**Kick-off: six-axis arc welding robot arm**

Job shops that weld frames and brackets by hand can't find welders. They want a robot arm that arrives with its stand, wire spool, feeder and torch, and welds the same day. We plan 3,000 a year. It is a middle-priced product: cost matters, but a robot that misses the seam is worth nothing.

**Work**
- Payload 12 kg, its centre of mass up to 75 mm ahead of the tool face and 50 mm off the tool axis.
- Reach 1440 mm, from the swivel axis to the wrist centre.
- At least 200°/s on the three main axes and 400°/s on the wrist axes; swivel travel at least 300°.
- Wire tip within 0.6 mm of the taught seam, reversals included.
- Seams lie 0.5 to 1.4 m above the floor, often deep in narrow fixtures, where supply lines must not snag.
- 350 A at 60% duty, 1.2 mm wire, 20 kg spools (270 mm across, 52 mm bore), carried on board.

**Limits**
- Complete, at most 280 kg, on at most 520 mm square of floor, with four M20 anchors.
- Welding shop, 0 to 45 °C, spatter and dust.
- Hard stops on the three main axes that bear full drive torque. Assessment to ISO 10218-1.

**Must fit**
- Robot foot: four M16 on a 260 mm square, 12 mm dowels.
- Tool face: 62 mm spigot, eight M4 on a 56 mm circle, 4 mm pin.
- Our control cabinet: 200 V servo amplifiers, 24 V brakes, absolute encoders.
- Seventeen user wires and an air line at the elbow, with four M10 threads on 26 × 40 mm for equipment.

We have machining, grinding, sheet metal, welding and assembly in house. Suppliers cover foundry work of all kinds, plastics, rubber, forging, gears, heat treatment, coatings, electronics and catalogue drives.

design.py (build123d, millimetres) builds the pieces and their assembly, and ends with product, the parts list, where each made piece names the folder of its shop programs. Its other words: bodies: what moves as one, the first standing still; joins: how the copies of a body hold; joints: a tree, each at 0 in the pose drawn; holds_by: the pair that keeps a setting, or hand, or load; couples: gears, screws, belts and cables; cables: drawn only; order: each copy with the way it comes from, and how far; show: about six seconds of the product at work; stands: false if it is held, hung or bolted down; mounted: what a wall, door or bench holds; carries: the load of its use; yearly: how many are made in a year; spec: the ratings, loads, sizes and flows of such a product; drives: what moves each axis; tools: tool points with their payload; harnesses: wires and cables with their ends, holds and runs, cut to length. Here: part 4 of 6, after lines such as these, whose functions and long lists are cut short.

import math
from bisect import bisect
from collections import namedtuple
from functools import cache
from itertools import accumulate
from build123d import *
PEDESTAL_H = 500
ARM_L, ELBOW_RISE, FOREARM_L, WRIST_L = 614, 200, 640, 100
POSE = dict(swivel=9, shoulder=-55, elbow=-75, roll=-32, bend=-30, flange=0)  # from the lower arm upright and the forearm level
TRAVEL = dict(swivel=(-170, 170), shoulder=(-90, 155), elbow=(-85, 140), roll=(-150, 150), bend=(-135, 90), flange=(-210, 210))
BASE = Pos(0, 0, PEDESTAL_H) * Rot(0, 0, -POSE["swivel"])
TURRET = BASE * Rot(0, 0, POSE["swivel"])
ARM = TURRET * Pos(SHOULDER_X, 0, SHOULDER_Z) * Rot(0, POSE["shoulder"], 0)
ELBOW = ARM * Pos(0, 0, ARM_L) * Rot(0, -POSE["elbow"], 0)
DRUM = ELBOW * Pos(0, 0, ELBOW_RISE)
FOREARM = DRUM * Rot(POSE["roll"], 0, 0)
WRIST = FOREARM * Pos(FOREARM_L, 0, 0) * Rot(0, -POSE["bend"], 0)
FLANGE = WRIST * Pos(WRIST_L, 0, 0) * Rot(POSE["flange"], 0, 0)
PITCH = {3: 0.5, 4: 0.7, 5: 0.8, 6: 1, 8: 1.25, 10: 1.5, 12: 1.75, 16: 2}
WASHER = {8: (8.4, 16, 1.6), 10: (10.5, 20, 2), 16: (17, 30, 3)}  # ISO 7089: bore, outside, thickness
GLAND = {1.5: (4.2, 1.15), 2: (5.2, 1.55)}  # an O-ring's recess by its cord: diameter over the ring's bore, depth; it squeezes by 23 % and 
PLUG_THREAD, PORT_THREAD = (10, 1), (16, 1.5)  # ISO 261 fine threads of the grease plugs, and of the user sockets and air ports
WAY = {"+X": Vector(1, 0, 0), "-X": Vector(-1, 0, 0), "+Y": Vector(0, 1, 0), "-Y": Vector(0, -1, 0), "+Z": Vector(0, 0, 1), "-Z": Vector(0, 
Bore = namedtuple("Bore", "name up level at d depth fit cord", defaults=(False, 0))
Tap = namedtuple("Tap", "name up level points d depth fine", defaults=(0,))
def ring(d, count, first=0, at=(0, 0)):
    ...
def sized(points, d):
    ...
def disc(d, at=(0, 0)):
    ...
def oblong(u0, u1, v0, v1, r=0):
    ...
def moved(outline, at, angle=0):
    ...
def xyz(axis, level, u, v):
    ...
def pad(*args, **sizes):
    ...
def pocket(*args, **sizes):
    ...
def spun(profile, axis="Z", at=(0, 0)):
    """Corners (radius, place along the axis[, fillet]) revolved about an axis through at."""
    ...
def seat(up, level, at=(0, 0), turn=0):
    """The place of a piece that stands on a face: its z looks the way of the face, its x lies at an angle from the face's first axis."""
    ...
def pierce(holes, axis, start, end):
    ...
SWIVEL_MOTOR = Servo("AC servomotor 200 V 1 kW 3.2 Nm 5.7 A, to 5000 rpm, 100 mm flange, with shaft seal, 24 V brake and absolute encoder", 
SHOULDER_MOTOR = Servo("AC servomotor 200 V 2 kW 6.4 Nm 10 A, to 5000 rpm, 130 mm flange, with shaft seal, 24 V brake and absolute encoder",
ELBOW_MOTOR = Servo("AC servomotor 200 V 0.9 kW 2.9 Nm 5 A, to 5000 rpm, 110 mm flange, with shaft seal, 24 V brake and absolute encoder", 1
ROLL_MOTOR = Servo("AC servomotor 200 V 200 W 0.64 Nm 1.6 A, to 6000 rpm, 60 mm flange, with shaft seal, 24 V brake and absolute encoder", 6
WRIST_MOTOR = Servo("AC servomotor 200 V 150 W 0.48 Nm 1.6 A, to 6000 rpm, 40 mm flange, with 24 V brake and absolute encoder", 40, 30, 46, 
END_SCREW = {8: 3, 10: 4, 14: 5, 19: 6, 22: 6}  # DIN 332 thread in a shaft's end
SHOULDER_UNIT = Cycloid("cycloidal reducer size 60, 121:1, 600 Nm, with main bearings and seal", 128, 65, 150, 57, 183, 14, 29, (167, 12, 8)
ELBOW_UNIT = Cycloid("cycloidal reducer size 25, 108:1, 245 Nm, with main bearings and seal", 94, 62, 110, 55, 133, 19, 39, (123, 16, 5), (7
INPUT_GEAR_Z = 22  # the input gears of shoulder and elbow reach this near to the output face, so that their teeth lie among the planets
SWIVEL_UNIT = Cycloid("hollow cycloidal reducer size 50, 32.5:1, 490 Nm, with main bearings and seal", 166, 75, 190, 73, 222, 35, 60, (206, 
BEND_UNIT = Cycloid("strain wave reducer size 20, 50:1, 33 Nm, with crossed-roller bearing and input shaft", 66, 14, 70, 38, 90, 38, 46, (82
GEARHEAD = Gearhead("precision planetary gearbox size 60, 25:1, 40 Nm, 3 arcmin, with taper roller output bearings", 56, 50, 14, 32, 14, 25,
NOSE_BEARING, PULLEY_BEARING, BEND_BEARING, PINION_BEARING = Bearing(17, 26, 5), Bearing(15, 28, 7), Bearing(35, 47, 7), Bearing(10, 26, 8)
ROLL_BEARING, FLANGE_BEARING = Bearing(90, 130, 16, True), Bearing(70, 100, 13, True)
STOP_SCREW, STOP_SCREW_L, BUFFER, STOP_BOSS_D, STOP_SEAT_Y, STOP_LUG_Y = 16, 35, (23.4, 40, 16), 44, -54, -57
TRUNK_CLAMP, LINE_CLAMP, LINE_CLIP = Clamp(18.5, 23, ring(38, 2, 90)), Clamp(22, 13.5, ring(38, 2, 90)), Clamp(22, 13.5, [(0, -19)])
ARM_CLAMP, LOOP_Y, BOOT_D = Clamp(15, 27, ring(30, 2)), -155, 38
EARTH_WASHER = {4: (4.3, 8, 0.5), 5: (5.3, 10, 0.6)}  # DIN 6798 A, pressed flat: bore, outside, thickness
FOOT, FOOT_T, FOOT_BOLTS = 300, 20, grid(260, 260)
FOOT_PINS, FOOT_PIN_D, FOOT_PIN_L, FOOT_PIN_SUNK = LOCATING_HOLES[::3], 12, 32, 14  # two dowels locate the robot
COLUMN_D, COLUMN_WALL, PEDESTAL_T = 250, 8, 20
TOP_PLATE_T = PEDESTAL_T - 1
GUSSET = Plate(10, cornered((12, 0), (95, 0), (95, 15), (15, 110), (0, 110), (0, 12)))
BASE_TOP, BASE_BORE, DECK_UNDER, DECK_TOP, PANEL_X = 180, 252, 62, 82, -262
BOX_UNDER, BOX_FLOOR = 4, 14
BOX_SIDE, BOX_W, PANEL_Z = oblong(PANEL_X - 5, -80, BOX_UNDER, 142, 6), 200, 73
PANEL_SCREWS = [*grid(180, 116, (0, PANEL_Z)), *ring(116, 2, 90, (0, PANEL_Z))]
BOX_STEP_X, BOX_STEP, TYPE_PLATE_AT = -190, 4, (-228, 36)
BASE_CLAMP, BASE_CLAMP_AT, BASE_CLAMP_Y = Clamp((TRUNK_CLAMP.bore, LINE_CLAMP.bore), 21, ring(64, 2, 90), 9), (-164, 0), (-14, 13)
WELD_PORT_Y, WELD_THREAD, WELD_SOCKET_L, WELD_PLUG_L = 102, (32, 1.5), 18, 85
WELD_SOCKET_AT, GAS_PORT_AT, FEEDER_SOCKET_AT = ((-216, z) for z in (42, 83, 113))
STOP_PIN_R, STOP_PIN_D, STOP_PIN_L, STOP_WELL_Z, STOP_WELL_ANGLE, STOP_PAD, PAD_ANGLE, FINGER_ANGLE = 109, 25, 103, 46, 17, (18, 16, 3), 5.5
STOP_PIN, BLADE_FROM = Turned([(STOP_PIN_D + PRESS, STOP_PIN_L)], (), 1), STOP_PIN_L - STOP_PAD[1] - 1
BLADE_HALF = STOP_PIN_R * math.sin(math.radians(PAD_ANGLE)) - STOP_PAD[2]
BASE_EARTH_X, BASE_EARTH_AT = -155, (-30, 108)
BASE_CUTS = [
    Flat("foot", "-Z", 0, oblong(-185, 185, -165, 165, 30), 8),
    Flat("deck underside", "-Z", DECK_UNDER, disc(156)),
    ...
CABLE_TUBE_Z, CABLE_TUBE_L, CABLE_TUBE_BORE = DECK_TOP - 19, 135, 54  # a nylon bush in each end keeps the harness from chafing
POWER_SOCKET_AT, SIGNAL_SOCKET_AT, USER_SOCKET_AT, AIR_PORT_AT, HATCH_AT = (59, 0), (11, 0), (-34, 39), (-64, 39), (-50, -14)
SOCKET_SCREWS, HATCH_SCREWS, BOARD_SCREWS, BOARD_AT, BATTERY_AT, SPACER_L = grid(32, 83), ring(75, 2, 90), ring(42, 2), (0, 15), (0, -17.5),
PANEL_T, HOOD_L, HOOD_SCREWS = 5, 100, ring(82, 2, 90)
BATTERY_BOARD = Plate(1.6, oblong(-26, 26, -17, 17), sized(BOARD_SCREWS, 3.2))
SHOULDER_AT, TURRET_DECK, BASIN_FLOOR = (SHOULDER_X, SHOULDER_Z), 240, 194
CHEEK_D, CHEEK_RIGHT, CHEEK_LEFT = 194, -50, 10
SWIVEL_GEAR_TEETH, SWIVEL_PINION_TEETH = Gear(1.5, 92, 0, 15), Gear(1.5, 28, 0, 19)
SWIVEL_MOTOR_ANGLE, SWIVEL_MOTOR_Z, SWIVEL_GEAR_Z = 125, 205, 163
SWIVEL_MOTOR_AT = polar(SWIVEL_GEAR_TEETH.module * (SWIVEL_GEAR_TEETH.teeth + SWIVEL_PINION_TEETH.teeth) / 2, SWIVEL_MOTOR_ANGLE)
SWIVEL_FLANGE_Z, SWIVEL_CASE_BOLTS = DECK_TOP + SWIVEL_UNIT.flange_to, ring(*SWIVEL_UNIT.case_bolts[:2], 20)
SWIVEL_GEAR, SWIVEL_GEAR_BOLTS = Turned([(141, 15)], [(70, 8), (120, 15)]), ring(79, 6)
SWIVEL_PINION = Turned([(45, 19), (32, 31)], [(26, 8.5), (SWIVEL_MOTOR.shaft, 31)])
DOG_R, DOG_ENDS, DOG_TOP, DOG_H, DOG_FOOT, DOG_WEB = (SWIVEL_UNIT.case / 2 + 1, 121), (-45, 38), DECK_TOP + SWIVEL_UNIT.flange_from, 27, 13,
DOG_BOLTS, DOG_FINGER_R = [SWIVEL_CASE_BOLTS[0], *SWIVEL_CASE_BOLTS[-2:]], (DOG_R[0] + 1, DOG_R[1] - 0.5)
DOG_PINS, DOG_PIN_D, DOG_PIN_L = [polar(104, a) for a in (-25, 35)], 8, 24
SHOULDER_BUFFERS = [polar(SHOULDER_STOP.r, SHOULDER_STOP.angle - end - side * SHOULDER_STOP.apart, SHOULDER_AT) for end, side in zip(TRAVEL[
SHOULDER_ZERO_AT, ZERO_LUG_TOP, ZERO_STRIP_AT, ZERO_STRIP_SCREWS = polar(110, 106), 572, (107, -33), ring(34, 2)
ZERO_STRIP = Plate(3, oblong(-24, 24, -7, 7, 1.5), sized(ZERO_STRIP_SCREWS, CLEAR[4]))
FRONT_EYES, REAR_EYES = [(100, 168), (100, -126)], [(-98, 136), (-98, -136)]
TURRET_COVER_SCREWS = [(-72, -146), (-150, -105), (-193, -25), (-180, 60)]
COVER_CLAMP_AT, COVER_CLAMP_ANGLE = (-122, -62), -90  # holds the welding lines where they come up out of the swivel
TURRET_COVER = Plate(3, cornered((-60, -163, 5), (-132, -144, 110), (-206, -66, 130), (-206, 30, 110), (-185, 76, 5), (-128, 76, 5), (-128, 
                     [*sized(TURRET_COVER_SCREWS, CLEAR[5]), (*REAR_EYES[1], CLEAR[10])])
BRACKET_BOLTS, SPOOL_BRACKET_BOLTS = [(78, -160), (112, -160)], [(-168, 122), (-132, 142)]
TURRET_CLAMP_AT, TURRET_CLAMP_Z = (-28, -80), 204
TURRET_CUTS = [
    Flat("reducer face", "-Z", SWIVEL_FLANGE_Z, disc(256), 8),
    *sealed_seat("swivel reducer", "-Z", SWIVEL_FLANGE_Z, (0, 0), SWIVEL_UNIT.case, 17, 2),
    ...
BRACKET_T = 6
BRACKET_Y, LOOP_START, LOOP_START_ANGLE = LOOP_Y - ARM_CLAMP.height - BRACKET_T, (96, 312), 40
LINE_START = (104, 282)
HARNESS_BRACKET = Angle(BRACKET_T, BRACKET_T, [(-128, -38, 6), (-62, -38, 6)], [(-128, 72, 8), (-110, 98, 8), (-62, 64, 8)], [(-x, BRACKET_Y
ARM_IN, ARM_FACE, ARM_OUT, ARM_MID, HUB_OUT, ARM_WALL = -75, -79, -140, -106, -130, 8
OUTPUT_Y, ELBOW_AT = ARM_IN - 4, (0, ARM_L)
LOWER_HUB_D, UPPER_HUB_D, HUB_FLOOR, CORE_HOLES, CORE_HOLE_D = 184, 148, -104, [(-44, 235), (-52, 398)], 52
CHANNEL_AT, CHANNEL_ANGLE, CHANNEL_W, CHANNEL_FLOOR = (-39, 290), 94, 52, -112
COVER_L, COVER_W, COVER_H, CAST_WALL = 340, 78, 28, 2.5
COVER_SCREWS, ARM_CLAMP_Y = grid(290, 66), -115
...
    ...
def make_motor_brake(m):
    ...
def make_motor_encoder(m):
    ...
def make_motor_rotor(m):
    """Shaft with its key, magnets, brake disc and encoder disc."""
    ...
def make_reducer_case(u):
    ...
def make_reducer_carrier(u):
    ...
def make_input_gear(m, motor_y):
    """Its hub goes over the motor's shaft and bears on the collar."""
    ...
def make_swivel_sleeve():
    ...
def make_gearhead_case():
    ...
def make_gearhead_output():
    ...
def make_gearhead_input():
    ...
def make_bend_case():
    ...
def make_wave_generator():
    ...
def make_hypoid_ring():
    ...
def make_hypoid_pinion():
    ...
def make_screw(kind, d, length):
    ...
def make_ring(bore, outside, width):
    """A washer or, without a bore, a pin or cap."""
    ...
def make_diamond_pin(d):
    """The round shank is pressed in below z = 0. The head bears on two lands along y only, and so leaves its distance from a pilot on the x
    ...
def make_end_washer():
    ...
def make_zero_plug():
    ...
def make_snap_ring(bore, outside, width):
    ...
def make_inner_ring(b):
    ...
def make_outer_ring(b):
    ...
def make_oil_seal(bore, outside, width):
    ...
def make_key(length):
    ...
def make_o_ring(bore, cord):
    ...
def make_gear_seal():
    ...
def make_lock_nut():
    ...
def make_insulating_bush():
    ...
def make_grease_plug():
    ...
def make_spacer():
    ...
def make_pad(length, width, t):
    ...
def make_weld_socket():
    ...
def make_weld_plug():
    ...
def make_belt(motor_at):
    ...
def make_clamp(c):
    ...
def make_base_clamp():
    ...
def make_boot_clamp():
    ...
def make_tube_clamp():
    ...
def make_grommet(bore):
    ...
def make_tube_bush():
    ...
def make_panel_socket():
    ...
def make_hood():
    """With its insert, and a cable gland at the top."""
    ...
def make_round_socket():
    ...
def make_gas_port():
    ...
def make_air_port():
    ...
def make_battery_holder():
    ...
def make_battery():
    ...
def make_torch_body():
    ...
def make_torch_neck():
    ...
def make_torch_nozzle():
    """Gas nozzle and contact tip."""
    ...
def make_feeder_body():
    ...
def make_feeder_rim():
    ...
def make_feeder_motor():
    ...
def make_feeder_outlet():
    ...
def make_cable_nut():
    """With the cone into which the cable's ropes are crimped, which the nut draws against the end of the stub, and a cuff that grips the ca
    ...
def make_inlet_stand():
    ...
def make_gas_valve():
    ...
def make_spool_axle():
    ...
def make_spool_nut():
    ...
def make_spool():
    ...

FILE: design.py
def make_conduit_coupling():
    with BuildPart() as p:
        pad(oblong(-12, 12, -19, 19, 2), "Z", 0, 26)
        add(spun([(0, 12), (14, 12), (14, 34), (8, 38), (8, 52), (10, 54), (10, 76), (6, 90), (0, 90)], "X", (0, 14)))
        pocket(disc(3, (0, 14)), "X", -12, 90)
        pierce(sized(ring(24, 2, 90), 5), "Z", 0, 12)
    return p.part


# ================================================================ places
PANEL = BASE * seat("-X", PANEL_X, (0, PANEL_Z), 180)
HATCH = PANEL * Pos(*HATCH_AT, PANEL_T)
BOARD, BATTERY = HATCH * seat("-Z", -SPACER_L, BOARD_AT), HATCH * seat("-Z", 0, BATTERY_AT)
HARNESS_COVER = ARM * seat("-Y", ARM_OUT, CHANNEL_AT, CHANNEL_ANGLE)
AXLE = TURRET * seat("+Y", SPOOL_ARM_Y + SPOOL_ARM.t, SPOOL_AT, 37)
COUPLING = TURRET * seat("+Y", SPOOL_ARM_Y + SPOOL_ARM.t, GUIDE_AT, GUIDE_ANGLE)
GAS_VALVE = FEEDER * seat("+X", STAND_X[1], VALVE_AT)
ZERO_FORK_PLACE = ELBOW * seat("+Y", 0, turn=ELBOW_ZERO_ANGLE)
CABLE_NUTS = [FEEDER * seat("+X", FEEDER_OUTLET), FLANGE * seat("-X", TORCH_REAR)]
SHAFT = FOREARM * seat("+Y", 0, WRIST_AT)
# The wrist shaft, the idler and the hypoid pinion are turned so that each tooth faces a gap.
WRIST_INPUT, PINION = (WRIST * seat("+Y", 0, at, TRANSFER_ANGLE) for at in ((0, 0), PINION_AT))
IDLER, HOLDER = WRIST * seat("+Y", GEAR_FLOOR, IDLER_AT, TRANSFER_ANGLE + 180 / IDLER_TEETH.teeth), WRIST * seat("+X", RING_FRONT)
STOP_PIN_PLACE, DOG = BASE * Pos(STOP_PIN_R, 0, 0), TURRET * Rot(0, 0, 180)
STOP_PADS = [STOP_PIN_PLACE * Rot(0, 0, side * PAD_ANGLE) * seat(up, side * BLADE_HALF, (0, BLADE_FROM + STOP_PAD[1] / 2)) for side, up in ((1, "+Y"), (-1, "-Y"))]
GEARHEAD_CASE, GEARHEAD_OUTPUT = (ELBOW * seat("-X", GEARHEAD_X, ROLL_MOTOR_AT, a) for a in (-90, ROLL_MOTOR_ANGLE + 180 + (180 + (ROLL_MOTOR_ANGLE - POSE["roll"]) * ROLL_GEAR_TEETH.teeth) / ROLL_PINION_TEETH.teeth))

MOTORS = dict(swivel=SWIVEL_MOTOR, shoulder=SHOULDER_MOTOR, elbow=ELBOW_MOTOR, roll=ROLL_MOTOR, bend=WRIST_MOTOR, flange=WRIST_MOTOR)
MOTOR = dict(swivel=TURRET * seat("+Z", SWIVEL_MOTOR_Z, SWIVEL_MOTOR_AT, SWIVEL_MOTOR_ANGLE + 90), shoulder=TURRET * seat("+Y", CHEEK_LEFT, SHOULDER_AT, 180),
             elbow=ELBOW * seat("+Y", ELBOW_LEFT, turn=135), roll=GEARHEAD_CASE * Pos(0, 0, GEARHEAD.length),
             bend=FOREARM * seat("+Y", -FLOOR_Y, BEND_MOTOR_AT), flange=FOREARM * seat("-Y", FLOOR_Y, FLANGE_MOTOR_AT))
# A pinion's shaft is turned so that a gap faces the gear's tooth.
ROTOR = MOTOR | dict(swivel=TURRET * seat("+Z", SWIVEL_MOTOR_Z, SWIVEL_MOTOR_AT, SWIVEL_MOTOR_ANGLE + 180 + 180 / SWIVEL_PINION_TEETH.teeth))
UNIT = dict(shoulder=TURRET * seat("+Y", OUTPUT_Y, SHOULDER_AT, 180), elbow=ELBOW * seat("+Y", OUTPUT_Y, turn=135), bend=FOREARM * seat("-Y", BEND_OUTPUT_Y, WRIST_AT))
SWIVEL_WHEEL, ROLL_WHEEL = TURRET * seat("+Z", SWIVEL_GEAR_Z, turn=SWIVEL_MOTOR_ANGLE), FOREARM * seat("+X", ROLL_GEAR_X)
PULLEY_ENDS = [FOREARM * seat("-Y", -SHAFT_END_Y - 0.5, WRIST_AT), WRIST_INPUT * Pos(0, 0, SHAFT_END_Y + 0.5)]
GEAR_ENDS = [WRIST_INPUT * seat("-Z", TRANSFER_Y), PINION * Pos(0, 0, PINION_SHIMS[1])]
BEND_OUTPUT, LOAD_RING_PLACE = WRIST * seat("-Y", BEND_OUTPUT_Y, turn=TRANSFER_ANGLE), WRIST_INPUT * Pos(0, 0, LOAD_RING_Y)
SHAFT_ENDS = {axis: ROTOR[axis] * seat("-Z", -MOTORS[axis].reach - 0.5) for axis in ("swivel", "bend", "flange")} | {"roll": GEARHEAD_OUTPUT * seat("-Z", -GEARHEAD.reach - 0.5)}
EARTHS = {"Base": (5, "base", BASE * seat("-X", BASE_EARTH_X, BASE_EARTH_AT, -90)), "Arm": (4, "lower arm", ARM * seat("-Y", ARM_CLAMP_Y, ARM_EARTH_AT, CHANNEL_ANGLE + 180)),
          "Elbow": (4, "elbow", ELBOW * seat("-Y", ELBOW_EARTH_Y, ELBOW_EARTH_AT))}  # screw, body, and the place of its washer; the wire leaves along x
WELD_SOCKET, GAS_PORT, FEEDER_SOCKET = (BASE * seat("+Y", WELD_PORT_Y, at) for at in (WELD_SOCKET_AT, GAS_PORT_AT, FEEDER_SOCKET_AT))
BASE_CLAMP_PLACE, TRUNK_CLAMP_PLACE = BASE * seat("+Z", BOX_FLOOR, BASE_CLAMP_AT), TURRET * seat("+Z", TURRET_CLAMP_Z, TURRET_CLAMP_AT, -90)
LINE_CLIP_PLACE = ELBOW * seat("+Z", TOP_PAD_Z, LINE_CLIP_AT, 90)
ARM_CLAMP_PLACES = [TURRET * seat("+Y", BRACKET_Y + HARNESS_BRACKET.t, LOOP_START, LOOP_START_ANGLE), *[ARM * seat("-Y", ARM_CLAMP_Y, at, CHANNEL_ANGLE + a) for at, a in zip(ARM_CLAMPS, (180, 0))],
                    ELBOW * seat("-Y", CASING_Y, CASING_CLAMP_AT, SPOUT_ANGLE + 180)]
LINE_CLAMP_PLACES = [TURRET * seat("-Y", BRACKET_Y, LINE_START, LOOP_START_ANGLE), *[HARNESS_COVER * Pos(*at, COVER_H) for at in COVER_CLAMPS],
                     TURRET * seat("+Z", TURRET_DECK + TURRET_COVER.t, COVER_CLAMP_AT, COVER_CLAMP_ANGLE)]
MOTOR_GROMMET, WRIST_GROMMET, ROOT_GROMMET = ELBOW * seat("-X", CASING_REAR, MOTOR_LEAD_AT), ELBOW * seat("-Y", -70, WRIST_LEAD_AT), FOREARM * seat("-X", LEAD_WAY_STEP, LEAD_WAY_AT)
PANEL_SOCKETS = [PANEL * Pos(*at, PANEL_T) for at in (POWER_SOCKET_AT, SIGNAL_SOCKET_AT)]
USER_SOCKETS = [PANEL * Pos(*USER_SOCKET_AT, PANEL_T), ELBOW * seat("-X", CASING_REAR, ELBOW_SOCKET_AT)]
AIR_PORTS = [PANEL * Pos(*AIR_PORT_AT, PANEL_T), ELBOW * seat("-X", CASING_REAR, ELBOW_AIR_AT)]
# Grease plugs and O-rings stand where the housings are machined for them.
HOUSINGS = [("base", BASE, BASE_CUTS), ("turret", TURRET, TURRET_CUTS), ("lower arm", ARM, ARM_CUTS), ("elbow", ELBOW, ELBOW_CUTS), ("wrist", WRIST, WRIST_CUTS), ("wrist", HOLDER, HOLDER_CUTS)]
MACHINED = [(body, frame, cut) for body, frame, cuts in HOUSINGS for cut in cuts]
GREASE_PLUGS = [(body, frame * seat(cut.up, cut.level, p)) for body, frame, cut in MACHINED if isinstance(cut, Tap) and (cut.d, cut.fine) == PLUG_THREAD for p in cut.points]
ORing = namedtuple("ORing", "bore cord body place")
O_RINGS = {cut.name[0].upper() + cut.name[1:]: ORing(round(cut.d - GLAND[cut.cord][0]), cut.cord, body, frame * seat(cut.up, cut.level, cut.at) * Pos(0, 0, -GLAND[cut.cord][1] / 2))
           for body, frame, cut in MACHINED if isinstance(cut, Bore) and cut.cord}

# Cap screws are of class 12.9. All but the earth screws, the lug bolt and those of the hoods go in with thread locker.
Screws = namedtuple("Screws", "kind d length body places")


def fixing(d, length, body, frame, up="+Z", level=0, points=((0, 0),), kind="ISO4762"):
    return Screws(kind, d, length, body, [place * seat(up, level, p) for place in (frame if isinstance(frame, list) else [frame]) for p in points])


def motor_fixing(axis, length, body):
    return fixing(MOTORS[axis].bolt, length, body, MOTOR[axis], "+Z", motor_flange_t(MOTORS[axis]), ring(MOTORS[axis].circle, 4, 45))


def clamp_fixing(clamp, length, body, places):
    return fixing(5, length, body, places, "+Z", clamp.foot, clamp.screws, "ISO7380" if clamp is ARM_CLAMP else "ISO4762")


SCREWS = {
    "Foot bolt": fixing(16, 40, "base", BASE, "+Z", FOOT_T + WASHER[16][2], FOOT_BOLTS),
    "Swivel carrier bolt": fixing(10, 35, "base", BASE, "-Z", DECK_UNDER, ring(*SWIVEL_UNIT.output_bolts[:2])),
    "Panel screw": fixing(5, 12, "base", BASE, "-X", PANEL_X - PANEL_T, PANEL_SCREWS),
    "Socket screw": fixing(4, 10, "base", PANEL_SOCKETS, "+Z", 4, SOCKET_SCREWS),
    "Hood screw": fixing(4, 12, "base", PANEL_SOCKETS, "+Z", 28, HOOD_SCREWS),
    "Hatch screw": fixing(4, 6, "base", HATCH, "+Z", 2, HATCH_SCREWS, "ISO7380"),
    "Spacer screw": fixing(3, 6, "base", HATCH, "+Z", 2, moved(BOARD_SCREWS, BOARD_AT), "ISO7380"),
    "Holder screw": fixing(3, 6, "base", HATCH, "+Z", 2, moved(BOARD_SCREWS, BATTERY_AT), "ISO7380"),
    "Board screw": fixing(3, 5, "base", BOARD, "+Z", BATTERY_BOARD.t, BOARD_SCREWS, "ISO7380"),
    "Base clamp screw": fixing(5, 20, "base", BASE_CLAMP_PLACE, "-Z", BOX_UNDER - BOX_FLOOR, BASE_CLAMP.screws, "ISO7380"),
    **{f"{name} earth screw": fixing(d, 2 * d, body, place, level=EARTH_WASHER[d][2]) for name, (d, body, place) in EARTHS.items()},
    "Shoulder stop screw": fixing(STOP_SCREW, STOP_SCREW_L, "turret", TURRET, "-Y", STOP_SEAT_Y, SHOULDER_BUFFERS),
    "Elbow stop screw": fixing(STOP_SCREW, STOP_SCREW_L, "elbow", ELBOW, "-Y", STOP_SEAT_Y, ELBOW_BUFFERS),
    "Zero strip screw": fixing(4, 8, "turret", TURRET, "+Z", ZERO_LUG_TOP + ZERO_STRIP.t, moved(ZERO_STRIP_SCREWS, ZERO_STRIP_AT)),
    "Zero plate screw": fixing(4, 10, "lower arm", ARM, "+Y", ARM_PAD_Y + ZERO_PLATE.t, [p for at in ZERO_PLATES for p in moved(ZERO_PLATE_SCREWS, at)]),
    "Zero fork screw": fixing(4, 8, "elbow", ZERO_FORK_PLACE, "+Z", ZERO_FORK.t, ZERO_FORK_SCREWS),
    "Swivel case bolt": fixing(8, 35, "turret", DOG, "-Z", DOG_TOP, SWIVEL_CASE_BOLTS[1:-2]),
    "Dog bolt": fixing(8, 40, "turret", DOG, "-Z", DOG_TOP - DOG_WEB, DOG_BOLTS),
    "Swivel gear screw": fixing(4, 16, "swivel input", SWIVEL_WHEEL, "+Z", 8, SWIVEL_GEAR_BOLTS),
    "Swivel pinion screw": fixing(6, 16, "swivel rotor", SHAFT_ENDS["swivel"], level=2),
    "Swivel motor screw": motor_fixing("swivel", 20, "turret"),
    "Turret cover screw": fixing(5, 10, "turret", TURRET, "+Z", TURRET_DECK + TURRET_COVER.t, TURRET_COVER_SCREWS),
    "Shipping bolt": fixing(10, 20, "turret", [TURRET * Pos(*at, TURRET_DECK + t) for at, t in zip(REAR_EYES, (0, TURRET_COVER.t))], level=WASHER[10][2]),
    "Turret clamp screw": clamp_fixing(TRUNK_CLAMP, 12, "turret", TRUNK_CLAMP_PLACE),
    "Bracket screw": fixing(6, 16, "turret", TURRET, "+Z", TURRET_DECK + BRACKET_T, BRACKET_BOLTS),
    "Loop clamp screw": clamp_fixing(ARM_CLAMP, 10, "turret", ARM_CLAMP_PLACES[0]),
    "Turret line screw": clamp_fixing(LINE_CLAMP, 10, "turret", LINE_CLAMP_PLACES[0]),
    "Shoulder case bolt": fixing(8, 30, "turret", UNIT["shoulder"], "-Z", SHOULDER_UNIT.flange_from, ring(*SHOULDER_UNIT.case_bolts[:2])),
    "Shoulder motor screw": motor_fixing("shoulder", 25, "turret"),
    "Shoulder input screw": fixing(6, 35, "shoulder rotor", UNIT["shoulder"], "-Z", INPUT_GEAR_Z),
    "Shoulder output bolt": fixing(10, 45, "lower arm", ARM, "-Y", HUB_FLOOR - WASHER[10][2], ring(*SHOULDER_UNIT.output_bolts[:2])),
    "Hub cap screw": fixing(4, 10, "lower arm", ARM, "-Y", HUB_OUT + 1, HUB_CAP_SCREWS, "ISO7380"),
    "Arm clamp screw": clamp_fixing(ARM_CLAMP, 12, "lower arm", ARM_CLAMP_PLACES[1:3]),
    "Harness cover screw": fixing(4, 12, "lower arm", HARNESS_COVER, "+Z", 4, COVER_SCREWS),
    "Arm line screw": clamp_fixing(LINE_CLAMP, 12, "lower arm", LINE_CLAMP_PLACES[1:3]),
    "Elbow output bolt": fixing(8, 40, "lower arm", ARM, "-Y", HUB_FLOOR - WASHER[8][2], ring(*ELBOW_UNIT.output_bolts[:2], 0, ELBOW_AT)),
    "Elbow case bolt": fixing(5, 30, "elbow", UNIT["elbow"], "-Z", ELBOW_UNIT.flange_from, ring(*ELBOW_UNIT.case_bolts[:2])),
    "Elbow motor screw": motor_fixing("elbow", 25, "elbow"),
    "Elbow input screw": fixing(6, 50, "elbow rotor", UNIT["elbow"], "-Z", INPUT_GEAR_Z),
    "Core cover screw": fixing(4, 8, "elbow", ELBOW, "+Y", CORE_COVER_Y + 2, CORE_COVER_SCREWS, "ISO7380"),
    "Elbow cover screw": fixing(4, 12, "elbow", ELBOW, "-Y", CASING_Y - 4, CASING_SCREWS),
    "Casing clamp screw": clamp_fixing(ARM_CLAMP, 12, "elbow", ARM_CLAMP_PLACES[3]),
    "Elbow line screw": clamp_fixing(LINE_CLIP, 12, "elbow", LINE_CLIP_PLACE),
    "Cover line screw": clamp_fixing(LINE_CLAMP, 8, "turret", LINE_CLAMP_PLACES[3]),
    "Drum cover screw": fixing(4, 12, "elbow", DRUM, "-X", DRUM_REAR - 4, DRUM_COVER_SCREWS),
    "Roll retainer screw": fixing(4, 20, "elbow", DRUM, "+X", RETAINER_X + ROLL_RETAINER.outside[0][1], RETAINER_SCREWS),
    "Roll motor screw": motor_fixing("roll", 70, "elbow"),
    "Roll pinion screw": fixing(5, 12, "roll pinion", SHAFT_ENDS["roll"], level=1.5),
    "Spindle screw": fixing(5, 60, "forearm", FOREARM, "-X", ROLL_GEAR_X, SPINDLE_SCREWS),
    "Forearm bolt": fixing(5, 90, "forearm", FOREARM, "-X", ROLL_GEAR_X, FOREARM_BOLTS),
    "Bend motor screw": motor_fixing("bend", 10, "forearm"),
    "Flange motor screw": motor_fixing("flange", 10, "forearm"),
    "Bend mount screw": fixing(4, 12, "forearm", MOTOR["bend"], "-Z", -MOTOR_MOUNT.t, MOUNT_SCREWS),
    "Flange mount screw": fixing(4, 12, "forearm", MOTOR["flange"], "-Z", -MOTOR_MOUNT.t, MOUNT_SCREWS),
    "Bend rotor screw": fixing(3, 8, "bend rotor", SHAFT_ENDS["bend"], level=1, kind="ISO7380"),
    "Flange rotor screw": fixing(3, 8, "flange rotor", SHAFT_ENDS["flange"], level=1, kind="ISO7380"),
    "Bend pulley screw": fixing(4, 8, "bend input", PULLEY_ENDS[0], level=1, kind="ISO7380"),
    "Flange pulley screw": fixing(4, 8, "wrist shaft", PULLEY_ENDS[1], level=1, kind="ISO7380"),
    "Bend case screw": fixing(3, 14, "forearm", UNIT["bend"], "+Z", BEND_UNIT.flange_to, ring(*BEND_UNIT.case_bolts[:2])),
    "Shaft housing screw": fixing(4, 12, "forearm", SHAFT, "+Z", FLOOR_Y + 6, HOUSING_SCREWS),
    "Right cover screw": fixing(4, 12, "forearm", FOREARM, "-Y", -SIDE_Y - GASKET_GAP - 4, [s[:2] for s in SIDE_SCREWS]),
    "Left cover screw": fixing(4, 12, "forearm", FOREARM, "+Y", SIDE_Y + GASKET_GAP + 4, [s[:2] for s in SIDE_SCREWS]),
    "Bend output bolt": fixing(5, 16, "wrist", LOAD_RING_PLACE, "+Z", LOAD_RING.t, BEND_BOLTS),
    "Seal holder screw": fixing(5, 20, "wrist", WRIST, "+X", RING_FRONT + HOLDER_SEAT, HOLDER_SCREWS),
    "Gear cover screw": fixing(4, 14, "wrist", WRIST, "+Y", WRIST_SIDE - GEAR_COVER_SINK, GEAR_COVER_SCREWS),
    "Input gear screw": fixing(4, 8, "wrist shaft", GEAR_ENDS[0], level=1, kind="ISO7380"),
    "Hypoid pinion screw": fixing(4, 10, "flange pinion", GEAR_ENDS[1], level=END_WASHER[1], kind="ISO10642"),
    "Hypoid ring screw": fixing(3, 12, "flange", FLANGE, "-X", HYPOID_SEAT_X - WRIST_L, HYPOID_BOLTS),
    "Adapter screw": fixing(4, 12, "flange", FLANGE, "+X", ADAPTER_X - 4.5, ADAPTER_BOLTS),
    "Torch bracket screw": fixing(5, 16, "flange", FLANGE, "-X", ADAPTER_X - 4, ADAPTER_SCREWS),
    "Torch cap screw": fixing(4, 30, "flange", FLANGE, "-Z", TORCH_CAP_UNDER, TORCH_CLAMP_SCREWS),
    "Equipment pad bolt": fixing(10, 20, "elbow", ELBOW, "-Y", ELBOW_RIGHT - FEEDER_PLATE.t, EQUIPMENT_PAD, "ISO7380"),  # low heads, over which the arm's stop lug passes
    "Tray bolt": fixing(8, 35, "elbow", FEEDER, "-Y", ELBOW_RIGHT - FEEDER_PLATE.t - INSULATOR[2] - TRAY_WASHER[2], TRAY_BOLTS),
    "Feeder screw": fixing(6, 16, "elbow", FEEDER, "-Z", FEEDER_FLOOR - 4, FEEDER_BOLTS),
    "Feeder motor screw": fixing(4, 25, "elbow", FEEDER, "-Y", -42, FEEDER_MOTOR_SCREWS),
    "Lug bolt": fixing(8, 12, "elbow", FEEDER, "-Y", -15, [(112, 0)]),
    "Stand screw": fixing(6, 16, "elbow", FEEDER, "-Z", FEEDER_FLOOR - 4, STAND_BOLTS),
    "Valve screw": fixing(4, 10, "elbow", GAS_VALVE, "+Z", 3, ring(40, 2, 90)),
    "Spool bracket bolt": fixing(10, 20, "turret", TURRET, "+Z", TURRET_DECK + SPOOL_BRACKET.t, SPOOL_BRACKET_BOLTS),
    "Spool arm bolt": fixing(8, 16, "turret", TURRET, "-Y", SPOOL_ARM_Y - SPOOL_BRACKET.t, SPOOL_ARM_BOLTS),
    "Axle bolt": fixing(8, 20, "turret", TURRET, "-Y", SPOOL_ARM_Y, AXLE_BOLTS),
    "Coupling screw": fixing(5, 16, "turret", COUPLING, "-Z", -SPOOL_ARM.t, ring(24, 2, 90)),
}
END_STOPS = ["Shoulder stop screw", "Elbow stop screw"]


def screws(name):
    return [place * make_screw(*SCREWS[name][:3]) for place in SCREWS[name].places]


def washers(name, size=None):
    size = size or WASHER[SCREWS[name].d]
    return [place * Pos(0, 0, -size[2]) * make_ring(*size) for place in SCREWS[name].places]


def o_ring(name):
    return O_RINGS[name].place * make_o_ring(*O_RINGS[name][:2])


if __name__ == "__main__":
    assembly = Compound(children=[
        BASE * Pos(0, 0, -PEDESTAL_H) * make_floor_plate(),  # Floor plate-1
        BASE * Pos(0, 0, PEDESTAL_T - PEDESTAL_H) * make_column(),  # Column-1
        *[BASE * Rot(0, 0, 90 * k) * seat("-Y", GUSSET.t / 2, (COLUMN_D / 2, PEDESTAL_T - PEDESTAL_H)) * make_gusset() for k in range(4)],  # Gusset
        BASE * Pos(0, 0, -TOP_PLATE_T) * make_top_plate(),  # Top plate-1
        BASE * make_base(),  # Base-1
        *[BASE * Pos(*at, -FOOT_PIN_SUNK) * make_ring(0, FOOT_PIN_D, FOOT_PIN_L) for at in FOOT_PINS],  # Foot pin
        WELD_SOCKET * make_weld_socket(),  # Welding socket-1
        WELD_SOCKET * make_weld_plug(),  # Welding plug-1
        GAS_PORT * make_gas_port(),  # Gas port-1
        FEEDER_SOCKET * make_round_socket(),  # Feeder socket-1
        BASE * seat("-Y", -BOX_W / 2 - BOX_STEP, TYPE_PLATE_AT) * make_pad(50, 34, 0.5),  # Type plate-1
        STOP_PIN_PLACE * make_stop_pin(),  # Stop pin-1

        *[place * make_pad(*STOP_PAD) for place in STOP_PADS],  # Stop pad
        EARTHS["Base"][2] * make_ring(*EARTH_WASHER[5]),  # Base earth washer-1
        *[EARTHS[name][2] * make_ring(*EARTH_WASHER[4]) for name in ("Arm", "Elbow")],  # Earth washer
        *washers("Foot bolt"),  # Foot washer
        *washers("Shoulder output bolt"),  # Shoulder washer
        *washers("Elbow output bolt"),  # Elbow washer
        *washers("Shipping bolt"),  # Shipping washer
        BASE * Pos(0, 0, CABLE_TUBE_Z) * make_cable_tube(),  # Cable tube-1
        BASE * seat("-Z", CABLE_TUBE_Z) * make_tube_bush(),  # Tube bush-1
        BASE * seat("+Z", CABLE_TUBE_Z + CABLE_TUBE_L) * make_tube_bush(),  # Tube bush-2
        PANEL * make_connector_plate(),  # Connector plate-1
        PANEL_SOCKETS[0] * make_panel_socket(),  # Power socket-1
        PANEL_SOCKETS[1] * make_panel_socket(),  # Signal socket-1
        PANEL_SOCKETS[0] * make_hood(),  # Power hood-1
        PANEL_SOCKETS[1] * make_hood(),  # Signal hood-1
        *[place * make_round_socket() for place in USER_SOCKETS],  # User socket
        *[place * make_air_port() for place in AIR_PORTS],  # Air port
        HATCH * make_battery_hatch(),  # Battery hatch-1
        *[BOARD * Pos(*at, -SPACER_L) * make_spacer() for at in BOARD_SCREWS],  # Board spacer
        BOARD * make_battery_board(),  # Battery board-1
        BATTERY * make_battery_holder(),  # Battery holder-1
        BATTERY * make_battery(),  # Battery-1
        *[place * make_ring(*BUFFER) for name in END_STOPS for place in SCREWS[name].places],  # Buffer
        *[place * make_grease_plug() for _, place in GREASE_PLUGS],  # Grease plug
        BASE_CLAMP_PLACE * make_base_clamp(),  # Base clamp-1
        TRUNK_CLAMP_PLACE * make_clamp(TRUNK_CLAMP),  # Trunk clamp-1
        *[place * make_boot_clamp() for place in ARM_CLAMP_PLACES],  # Harness clamp
        LINE_CLIP_PLACE * make_clamp(LINE_CLIP),  # Line clip-1
        *[place * make_clamp(LINE_CLAMP) for place in LINE_CLAMP_PLACES],  # Line clamp
        MOTOR_GROMMET * make_grommet(7.5),  # Motor lead grommet-1
        *[place * make_grommet(7) for place in (WRIST_GROMMET, ROOT_GROMMET)],  # Wrist lead grommet
        FOREARM * Pos(TUBE_CLAMP_X, 0, 0) * make_tube_clamp(),  # Tube clamp-1
        FOREARM * seat("+X", LINER_X, WIRE_WAY_AT) * make_ring(LINER_BORE, WIRE_WAY_D - 0.1, ROLL_OUTPUT_X - LINER_X),  # Wire way liner-1

        BASE * Pos(0, 0, DECK_TOP) * make_reducer_carrier(SWIVEL_UNIT),  # Swivel reducer carrier-1
        DOG * Pos(0, 0, DECK_TOP) * make_reducer_case(SWIVEL_UNIT),  # Swivel reducer case-1
        SWIVEL_WHEEL * Pos(0, 0, DECK_TOP - SWIVEL_GEAR_Z) * make_swivel_sleeve(),  # Swivel reducer input-1
        DOG * make_stop_dog(),  # Stop dog-1
        *[DOG * Pos(*at, DOG_TOP - DOG_PIN_L / 2) * make_ring(0, DOG_PIN_D, DOG_PIN_L) for at in DOG_PINS],  # Dog pin
        SWIVEL_WHEEL * make_swivel_gear(),  # Swivel gear-1
        TURRET * make_turret(),  # Turret-1
        TURRET * seat("-Z", SWIVEL_FLANGE_Z + 48) * make_oil_seal(60, 75, 8),  # Swivel seal-1
        MOTOR["swivel"] * make_motor_stator(SWIVEL_MOTOR),  # Swivel motor stator-1
        MOTOR["swivel"] * make_motor_brake(SWIVEL_MOTOR),  # Swivel motor brake-1
        MOTOR["swivel"] * make_motor_encoder(SWIVEL_MOTOR),  # Swivel motor encoder-1
        ROTOR["swivel"] * make_motor_rotor(SWIVEL_MOTOR),  # Swivel motor rotor-1
        ROTOR["swivel"] * Pos(0, 0, -SWIVEL_MOTOR.collar - SWIVEL_PINION.outside[-1][1]) * make_swivel_pinion(),  # Swivel pinion-1
        SHAFT_ENDS["swivel"] * make_ring(6.4, 25, 2),  # Swivel pinion washer-1
        TURRET * Pos(0, 0, TURRET_DECK) * make_turret_cover(),  # Turret cover-1
        TURRET * Pos(*ZERO_STRIP_AT, ZERO_LUG_TOP) * make_zero_strip(),  # Zero strip-1
        TURRET * Pos(0, BRACKET_Y, TURRET_DECK) * Rot(0, 0, 180) * make_harness_bracket(),  # Harness bracket-1

        UNIT["shoulder"] * make_reducer_case(SHOULDER_UNIT),  # Shoulder reducer case-1
        ARM * seat("+Y", OUTPUT_Y) * make_reducer_carrier(SHOULDER_UNIT),  # Shoulder reducer carrier-1
        UNIT["shoulder"] * make_input_gear(SHOULDER_MOTOR, CHEEK_LEFT),  # Shoulder reducer input-1
        MOTOR["shoulder"] * make_motor_stator(SHOULDER_MOTOR),  # Shoulder motor stator-1
        MOTOR["shoulder"] * make_motor_brake(SHOULDER_MOTOR),  # Shoulder motor brake-1
        MOTOR["shoulder"] * make_motor_encoder(SHOULDER_MOTOR),  # Shoulder motor encoder-1
        ROTOR["shoulder"] * make_motor_rotor(SHOULDER_MOTOR),  # Shoulder motor rotor-1
        ARM * make_lower_arm(),  # Lower arm-1
        ARM * seat("-Y", HUB_OUT + 3) * make_hub_cap(),  # Hub cap-1
        *[ARM * seat("+Y", ARM_PAD_Y, at) * make_zero_plate() for at in ZERO_PLATES],  # Zero plate
        HARNESS_COVER * make_harness_cover(),  # Harness cover-1

        UNIT["elbow"] * make_reducer_case(ELBOW_UNIT),  # Elbow reducer case-1
        ARM * seat("+Y", OUTPUT_Y, ELBOW_AT) * make_reducer_carrier(ELBOW_UNIT),  # Elbow reducer carrier-1
        UNIT["elbow"] * make_input_gear(ELBOW_MOTOR, ELBOW_LEFT),  # Elbow reducer input-1
        MOTOR["elbow"] * make_motor_stator(ELBOW_MOTOR),  # Elbow motor stator-1
        MOTOR["elbow"] * make_motor_brake(ELBOW_MOTOR),  # Elbow motor brake-1
        MOTOR["elbow"] * make_motor_encoder(ELBOW_MOTOR),  # Elbow motor encoder-1
        ROTOR["elbow"] * make_motor_rotor(ELBOW_MOTOR),  # Elbow motor rotor-1
        ELBOW * make_elbow_housing(),  # Elbow housing-1
        ELBOW * make_elbow_cover(),  # Elbow cover-1
        ELBOW * seat("+Y", CORE_COVER_Y, CORE_COVER_AT, CORE_COVER_TURN) * make_core_cover(),  # Core cover-1
        ZERO_FORK_PLACE * make_zero_fork(),  # Zero fork-1
        DRUM * make_drum_cover(),  # Drum cover-1
        DRUM * seat("+X", DRUM_REAR - 20) * make_oil_seal(GUIDE_TUBE_D, 68, 8),  # Guide tube seal-1

        ROLL_WHEEL * make_roll_gear(),  # Roll gear-1
        FOREARM * seat("+X", ROLL_HUB_X) * make_roll_hub(),  # Roll hub-1
        DRUM * seat("+X", ROLL_BEARING_X) * make_outer_ring(ROLL_BEARING),  # Roll bearing outer-1
        DRUM * seat("+X", ROLL_BEARING_X) * make_inner_ring(ROLL_BEARING),  # Roll bearing inner-1
        DRUM * seat("+X", RETAINER_X) * make_roll_retainer(),  # Roll retainer-1
        DRUM * seat("-X", DRUM_FRONT) * make_oil_seal(ROLL_HUB_D, 110, 5),  # Hub seal-1
        GEARHEAD_CASE * make_gearhead_case(),  # Roll reducer case-1
        GEARHEAD_OUTPUT * make_gearhead_output(),  # Roll reducer carrier-1
        GEARHEAD_CASE * make_gearhead_input(),  # Roll reducer input-1
        DRUM * seat("+X", ROLL_WALL_X - 8) * make_oil_seal(80, 95, 8),  # Roll seal-1
        MOTOR["roll"] * make_motor_stator(ROLL_MOTOR),  # Roll motor stator-1
        MOTOR["roll"] * make_motor_brake(ROLL_MOTOR),  # Roll motor brake-1
        MOTOR["roll"] * make_motor_encoder(ROLL_MOTOR),  # Roll motor encoder-1
        ROTOR["roll"] * make_motor_rotor(ROLL_MOTOR),  # Roll motor rotor-1
        GEARHEAD_OUTPUT * Pos(0, 0, -GEARHEAD.collar - ROLL_PINION.outside[-1][1]) * make_roll_pinion(),  # Roll pinion-1
        SHAFT_ENDS["roll"] * make_ring(5.3, 19, 1.5),  # Roll pinion washer-1
        FOREARM * seat("+X", GUIDE_TUBE_X) * make_guide_tube(),  # Guide tube-1
        FOREARM * make_forearm(),  # Forearm-1
        *[FOREARM * seat("-Y", side * (SIDE_Y + GASKET_GAP / 2) + GASKET_T / 2) * make_side_gasket() for side in (-1, 1)],  # Side gasket
        FOREARM * Pos(0, -GASKET_GAP, 0) * make_right_cover(),  # Right cover-1
        FOREARM * Pos(0, GASKET_GAP, 0) * make_left_cover(),  # Left cover-1
        SHAFT * Pos(*BEND_ZERO_AT, SIDE_Y + GASKET_GAP + SIDE_COVER_H) * make_zero_plug(),  # Zero plug-1

        *[MOTOR[axis] * make_motor_stator(WRIST_MOTOR) for axis in BELT_L],  # Wrist motor stator
        *[MOTOR[axis] * make_motor_brake(WRIST_MOTOR) for axis in BELT_L],  # Wrist motor brake
        *[MOTOR[axis] * make_motor_encoder(WRIST_MOTOR) for axis in BELT_L],  # Wrist motor encoder
        *[ROTOR[axis] * make_motor_rotor(WRIST_MOTOR) for axis in BELT_L],  # Wrist motor rotor
        *[MOTOR[axis] * Pos(0, 0, -MOTOR_MOUNT.t) * make_motor_mount() for axis in BELT_L],  # Motor mount
        *[ROTOR[axis] * seat("-Z", -WRIST_MOTOR.collar) * make_motor_pulley() for axis in BELT_L],  # Motor pulley
        *[SHAFT_ENDS[axis] * make_ring(3.2, 12, 1) for axis in BELT_L],  # Motor pulley washer
        *[place * seat("-Z", 0) * make_wrist_pulley() for place in PULLEY_ENDS],  # Wrist pulley
        *[place * make_ring(4.3, 15, 1) for place in PULLEY_ENDS],  # Wrist pulley washer
        FOREARM * seat("-Y", -BELT_Y) * make_belt(BEND_MOTOR_AT),  # Bend belt-1
        FOREARM * seat("-Y", BELT_Y + BELT_W) * make_belt(FLANGE_MOTOR_AT),  # Flange belt-1
        UNIT["bend"] * make_bend_case(),  # Bend reducer case-1
        BEND_OUTPUT * make_reducer_carrier(BEND_UNIT),  # Bend reducer carrier-1
        BEND_OUTPUT * seat("+Z", 0, BEND_PIN[0], BEND_PIN_ANGLE) * make_diamond_pin(BEND_PIN_D),  # Bend pin-1
        LOAD_RING_PLACE * make_load_ring(),  # Load ring-1
        UNIT["bend"] * make_wave_generator(),  # Bend reducer input-1
        WRIST * make_wrist_body(),  # Wrist body-1
        SHAFT * Pos(0, 0, WRIST_SIDE - 7) * make_outer_ring(BEND_BEARING),  # Bend bearing outer-1
        SHAFT * Pos(0, 0, WRIST_SIDE - 7) * make_inner_ring(BEND_BEARING),  # Bend bearing inner-1
        SHAFT * Pos(0, 0, 25.4) * make_ring(0, 42, 4),  # Sealing cap-1
        SHAFT * Pos(0, 0, HOUSING_Y) * make_shaft_housing(),  # Shaft housing-1
        WRIST_INPUT * Pos(0, 0, SHAFT_Y) * make_wrist_shaft(),  # Wrist shaft-1
        WRIST_INPUT * seat("+X", KEYSEAT, (0, SHAFT_Y + PULLEY_KEY[0]), 90) * make_key(PULLEY_KEY[1]),  # Pulley key-1
        *[place * seat("+X", KEYSEAT, (0, SHAFT_Y + GEAR_KEY[0]), 90) * make_key(GEAR_KEY[1]) for place in (WRIST_INPUT, PINION)],  # Gear key
        *[place * Pos(0, 0, TRANSFER_Y) * make_transfer_gear() for place in (WRIST_INPUT, PINION)],  # Transfer gear
        GEAR_ENDS[0] * make_ring(4.3, 14, 1),  # Gear washer-1
        GEAR_ENDS[1] * make_end_washer(),  # Pinion end washer-1
        SHAFT * Pos(0, 0, HOUSING_Y + 3) * make_outer_ring(NOSE_BEARING),  # Nose bearing outer-1
        SHAFT * Pos(0, 0, HOUSING_Y + 3) * make_inner_ring(NOSE_BEARING),  # Nose bearing inner-1
        SHAFT * Pos(0, 0, HOUSING_Y + 1.8) * make_snap_ring(*SNAP_RING),  # Circlip-1
        SHAFT * Pos(0, 0, HOUSING_Y + 19) * make_outer_ring(PULLEY_BEARING),  # Pulley bearing outer-1
        SHAFT * Pos(0, 0, HOUSING_Y + 19) * make_inner_ring(PULLEY_BEARING),  # Pulley bearing inner-1
        IDLER * Pos(0, 0, -IDLER_PIN_SUNK) * make_ring(0, IDLER_PIN_D, IDLER_PIN_L),  # Idler pin-1
        *[IDLER * Pos(0, 0, z) * make_ring(IDLER_PIN_D + 0.1, 12, 1) for z in (0, GEAR_ROOF - GEAR_FLOOR - 1)],  # Thrust washer
        IDLER * Pos(0, 0, 1.1) * make_ring(IDLER_PIN_D + 0.03, NEEDLE_D, IDLER_TEETH.z1),  # Idler bearing-1
        IDLER * Pos(0, 0, 1.1) * make_idler_gear(),  # Idler gear-1
        PINION * make_hypoid_pinion(),  # Hypoid pinion-1
        *[PINION * Pos(0, 0, y) * make_outer_ring(PINION_BEARING) for y in PINION_BEARINGS],  # Pinion bearing outer
        *[PINION * Pos(0, 0, y) * make_inner_ring(PINION_BEARING) for y in PINION_BEARINGS],  # Pinion bearing inner
        *[PINION * Pos(0, 0, y) * make_ring(22, PINION_BEARING.outside - 0.1, SHIM) for y in PINION_SHIMS],  # Pinion shim
        PINION * Pos(0, 0, TRANSFER_Y) * make_pinion_spacer(),  # Pinion spacer-1
        WRIST * make_gear_cover(),  # Gear cover-1
        *[WRIST * seat("+Y", GEAR_COVER_Y - DOWEL_L / 2, at) * make_ring(0, DOWEL_D, DOWEL_L) for at in GEAR_COVER_PINS],  # Cover pin
        WRIST * seat("+X", RING_REAR) * make_oil_seal(*REAR_SEAL),  # Rear flange seal-1
        WRIST * seat("+X", FLANGE_BEARING_X) * make_outer_ring(FLANGE_BEARING),  # Flange bearing outer-1
        WRIST * seat("+X", FLANGE_BEARING_X) * make_inner_ring(FLANGE_BEARING),  # Flange bearing inner-1
        HOLDER * make_seal_holder(),  # Seal holder-1
        WRIST * seat("-X", RING_FRONT + HOLDER_T) * make_oil_seal(100, 110, 5),  # Front flange seal-1
        FLANGE * seat("+X", FLANGE_X - WRIST_L) * make_tool_flange(),  # Tool flange-1
        WRIST * seat("-X", FLANGE_BEARING_X) * make_ring(FLANGE_BEARING.bore + 0.1, 77, SHIM),  # Ring shim-1
        FLANGE * Pos(-WRIST_L, 0, 0) * make_hypoid_ring(),  # Hypoid ring-1

        FLANGE * seat("+X", -3) * make_torch_adapter(),  # Torch adapter-1
        FLANGE * seat("+X", 0, TOOL_PIN[0], TOOL_PIN_ANGLE) * make_diamond_pin(DOWEL_D),  # Tool pin-1
        *[FLANGE * seat("+X", ADAPTER_X - DOWEL_L / 2, at) * make_ring(0, DOWEL_D, DOWEL_L) for at in BRACKET_PINS],  # Bracket pin
        FLANGE * seat("+Z", TORCH_D / 2 - 4, TORCH_PIN_AT) * make_ring(0, DOWEL_D, DOWEL_L),  # Torch pin-1
        FLANGE * make_torch_bracket(),  # Torch bracket-1
        FLANGE * make_torch_cap(),  # Torch cap-1
        FLANGE * make_torch_body(),  # Torch body-1
        FLANGE * make_torch_neck(),  # Torch neck-1
        FLANGE * NOZZLE * make_torch_nozzle(),  # Torch nozzle-1
        ELBOW * seat("-Y", ELBOW_RIGHT) * make_feeder_plate(),  # Feeder plate-1
        *[FEEDER * seat("-Y", ELBOW_RIGHT - FEEDER_PLATE.t, at) * make_insulating_bush() for at in TRAY_BOLTS],  # Insulating bush
        *washers("Tray bolt", TRAY_WASHER),  # Tray washer
        FEEDER * seat("-Y", TRAY_Y) * make_feeder_insulator(),  # Feeder insulator-1
        *[FEEDER * seat("+Y", TRAY_Y + FEEDER_TRAY.t, at) * make_lock_nut() for at in TRAY_BOLTS],  # Tray nut
        FEEDER * Pos(0, TRAY_Y, FEEDER_FLOOR) * Rot(180, 0, 0) * make_feeder_tray(),  # Feeder tray-1
        FEEDER * make_feeder_body(),  # Feeder body-1
        FEEDER * make_feeder_rim(),  # Feeder rim-1
        FEEDER * make_feeder_motor(),  # Feeder motor-1
        FEEDER * seat("-Y", FEEDER_MOTOR_Y, FEEDER_MOTOR_AT) * make_pad(84, 56, 0.5),  # Rating plate-1
        FEEDER * make_feeder_outlet(),  # Feeder outlet-1
        *[place * make_cable_nut() for place in CABLE_NUTS],  # Cable nut
        FEEDER * make_inlet_stand(),  # Inlet stand-1
        GAS_VALVE * make_gas_valve(),  # Gas valve-1
        TURRET * Pos(0, SPOOL_ARM_Y, TURRET_DECK) * make_spool_bracket(),  # Spool bracket-1
        TURRET * seat("-Y", SPOOL_ARM_Y + SPOOL_ARM.t) * make_spool_arm(),  # Spool arm-1
        AXLE * make_spool_axle(),  # Spool axle-1
        AXLE * Pos(0, 0, AXLE_FLANGE_T) * make_spool(),  # Spool-1
        AXLE * Pos(0, 0, AXLE_FLANGE_T + SPOOL_CHEEK_T) * make_ring(170, 200, SPOOL_W - 2 * SPOOL_CHEEK_T),  # Welding wire-1
        AXLE * Pos(0, 0, AXLE_L - FELT_T) * make_ring(SPOOL_BORE, 70, FELT_T),  # Brake washer-1
        AXLE * Pos(0, 0, AXLE_L) * make_spool_nut(),  # Spool nut-1
        COUPLING * make_conduit_coupling(),  # Conduit coupling-1

        o_ring("Cable tube O-ring"),  # Cable tube O-ring-1
        o_ring("Swivel reducer O-ring"),  # Swivel reducer O-ring-1
        o_ring("Swivel motor O-ring"),  # Swivel motor O-ring-1
        o_ring("Shoulder reducer O-ring"),  # Shoulder reducer O-ring-1
        o_ring("Shoulder motor O-ring"),  # Shoulder motor O-ring-1

        o_ring("Shoulder carrier O-ring"),  # Shoulder carrier O-ring-1
        o_ring("Elbow carrier O-ring"),  # Elbow carrier O-ring-1
        o_ring("Elbow reducer O-ring"),  # Elbow reducer O-ring-1
        o_ring("Elbow motor O-ring"),  # Elbow motor O-ring-1
        o_ring("Roll bearing O-ring"),  # Roll bearing O-ring-1
        o_ring("Gearhead O-ring"),  # Gearhead O-ring-1
        o_ring("Flange bearing O-ring"),  # Flange bearing O-ring-1
        o_ring("Grease way O-ring"),  # Grease way O-ring-1
        WRIST * seat("-Y", GEAR_COVER_Y + GLAND[GEAR_SEAL_CORD][1] / 2) * make_gear_seal(),  # Gear cover O-ring-1

        *screws("Foot bolt"),  # Foot bolt
        *screws("Swivel carrier bolt"),  # Swivel carrier bolt
        *screws("Panel screw"),  # Panel screw
        *screws("Socket screw"),  # Socket screw
        *screws("Hood screw"),  # Hood screw
        *screws("Hatch screw"),  # Hatch screw
        *screws("Spacer screw"),  # Spacer screw
        *screws("Holder screw"),  # Holder screw
        *screws("Board screw"),  # Board screw
        *screws("Base clamp screw"),  # Base clamp screw
        *screws("Base earth screw"),  # Base earth screw
        *screws("Elbow earth screw"),  # Elbow earth screw
        *screws("Arm earth screw"),  # Arm earth screw
        *screws("Zero strip screw"),  # Zero strip screw
        *screws("Zero plate screw"),  # Zero plate screw
        *screws("Zero fork screw"),  # Zero fork screw
        *screws("Shoulder stop screw"),  # Shoulder stop screw
        *screws("Elbow stop screw"),  # Elbow stop screw
        *screws("Swivel case bolt"),  # Swivel case bolt
        *screws("Dog bolt"),  # Dog bolt
        *screws("Swivel gear screw"),  # Swivel gear screw
        *screws("Swivel pinion screw"),  # Swivel pinion screw
        *screws("Swivel motor screw"),  # Swivel motor screw
        *screws("Turret cover screw"),  # Turret cover screw
        *screws("Shipping bolt"),  # Shipping bolt
        *screws("Turret clamp screw"),  # Turret clamp screw
        *screws("Bracket screw"),  # Bracket screw
        *screws("Loop clamp screw"),  # Loop clamp screw
        *screws("Turret line screw"),  # Turret line screw
        *screws("Shoulder case bolt"),  # Shoulder case bolt
        *screws("Shoulder motor screw"),  # Shoulder motor screw
        *screws("Shoulder input screw"),  # Shoulder input screw
        *screws("Shoulder output bolt"),  # Shoulder output bolt
        *screws("Hub cap screw"),  # Hub cap screw
        *screws("Arm clamp screw"),  # Arm clamp screw
        *screws("Harness cover screw"),  # Harness cover screw
        *screws("Arm line screw"),  # Arm line screw
        *screws("Elbow output bolt"),  # Elbow output bolt
        *screws("Elbow case bolt"),  # Elbow case bolt
        *screws("Elbow motor screw"),  # Elbow motor screw
        *screws("Elbow input screw"),  # Elbow input screw
        *screws("Core cover screw"),  # Core cover screw
        *screws("Elbow cover screw"),  # Elbow cover screw
        *screws("Casing clamp screw"),  # Casing clamp screw
        *screws("Elbow line screw"),  # Elbow line screw
        *screws("Cover line screw"),  # Cover line screw
        *screws("Drum cover screw"),  # Drum cover screw
        *screws("Roll retainer screw"),  # Roll retainer screw
        *screws("Roll motor screw"),  # Roll motor screw
        *screws("Roll pinion screw"),  # Roll pinion screw
        *screws("Spindle screw"),  # Spindle screw
        *screws("Forearm bolt"),  # Forearm bolt
        *screws("Bend motor screw"),  # Bend motor screw
        *screws("Flange motor screw"),  # Flange motor screw
        *screws("Bend mount screw"),  # Bend mount screw
        *screws("Flange mount screw"),  # Flange mount screw
        *screws("Bend rotor screw"),  # Bend rotor screw
        *screws("Flange rotor screw"),  # Flange rotor screw
        *screws("Bend pulley screw"),  # Bend pulley screw
        *screws("Flange pulley screw"),  # Flange pulley screw
        *screws("Bend case screw"),  # Bend case screw
        *screws("Shaft housing screw"),  # Shaft housing screw
        *screws("Right cover screw"),  # Right cover screw
        *screws("Left cover screw"),  # Left cover screw
        *screws("Bend output bolt"),  # Bend output bolt
        *screws("Seal holder screw"),  # Seal holder screw
        *screws("Gear cover screw"),  # Gear cover screw
        *screws("Input gear screw"),  # Input gear screw
        *screws("Hypoid pinion screw"),  # Hypoid pinion screw
        *screws("Hypoid ring screw"),  # Hypoid ring screw
        *screws("Adapter screw"),  # Adapter screw
        *screws("Torch bracket screw"),  # Torch bracket screw
        *screws("Torch cap screw"),  # Torch cap screw
        *screws("Equipment pad bolt"),  # Equipment pad bolt
        *screws("Tray bolt"),  # Tray bolt
        *screws("Feeder screw"),  # Feeder screw
        *screws("Feeder motor screw"),  # Feeder motor screw
        *screws("Lug bolt"),  # Lug bolt
        *screws("Stand screw"),  # Stand screw
        *screws("Valve screw"),  # Valve screw
        *screws("Spool bracket bolt"),  # Spool bracket bolt
        *screws("Spool arm bolt"),  # Spool arm bolt
        *screws("Axle bolt"),  # Axle bolt
        *screws("Coupling screw"),  # Coupling screw
    ])


# ================================================================ the product
def at(place, *point):
    return [round(v, 3) for v in (place * Pos(*point or (0, 0, 0))).position]


def way(place, direction="+Z"):
    return [round(v, 6) for v in ((place * Pos(WAY.get(direction) or Vector(direction))).position - place.position).normalized()]


def copies(names):
    """Copies by name, between commas: a set of screws is all its copies, any other name without a number is its first."""
    return [copy for name in names.split(", ") for copy in ([name] if name[-1].isdigit() or name[0] == "@" else several(name, len(SCREWS[name].places) if name in SCREWS else 1))]


def several(name, count):
    return [f"{name}-{k + 1}" for k in range(count)]


def made(names, material, finish):
    return {name: {"folder": name.lower().replace(" ", "_"), "material": material, "finish": finish} for name in names.split(", ")}


def bought(name, finish, grams, *threads, material="steel", **more):
    return {"bought": name, "finish": finish, "material": material, "grams": round(grams, 1), "threads": [t for group in threads for t in group], **more}


def thread(d, points, start, end, axis="Z", male=False):
    """d: a coarse thread's diameter, or (diameter, pitch)."""
    d, step = d if isinstance(d, tuple) else (d, PITCH[d])
    return [{"male": male, "d": d, "pitch": step, "from": list(xyz(axis, start, *p)), "to": list(xyz(axis, end, *p))} for p in points]


def motor_pieces(name, m):
    screw = END_SCREW[m.shaft]
    return {f"{name} motor stator": bought(m.name, BLACK, 0.52 * m.grams),
            f"{name} motor rotor": bought(m.name, "steel", 0.22 * m.grams, thread(screw, CENTRE, -m.reach, 3 * screw - m.reach)),
            f"{name} motor brake": bought(m.name, BLACK, 0.21 * m.grams),
            f"{name} motor encoder": bought(m.name, "black plastic", 0.05 * m.grams)}


def reducer_pieces(name, u, finish, input_grams, input_threads=()):
    circle, count, bolt = u.output_bolts
    return {f"{name} reducer case": bought(u.name, finish, 0.42 * u.grams),
            f"{name} reducer carrier": bought(u.name, "steel", 0.58 * u.grams - input_grams, thread(bolt, ring(circle, count), 0, 2 * bolt + 1)),
            f"{name} reducer input": bought(u.name, "steel", input_grams, input_threads)}


def oil_seal(size, grams):
    return bought(f"oil seal {size}", "black rubber", grams, material="rubber NBR")


def hinge(name, on, moves, place, direction="+Z"):
    limits = {"range": [limit - POSE[name] for limit in TRAVEL[name]]} if name in TRAVEL else {}
    return {"name": name, "type": "hinge", "on": on, "moves": moves, "at": at(place), "axis": way(place, direction), **limits}


def couple(follows, drive, between, **more):
    return {"follows": follows, "drive": drive, "between": copies(between), **more}


def drive(axis, motor, rated, peak, speed, **more):
    return {"joint": axis, "by": copies(motor)[:2], "rated": rated, "peak": peak, "speed": speed, "brake": True, **more}


def motor(name, copy=1):
    return ", ".join(f"{name} motor {part}-{copy}" for part in ("stator", "rotor", "brake", "encoder"))
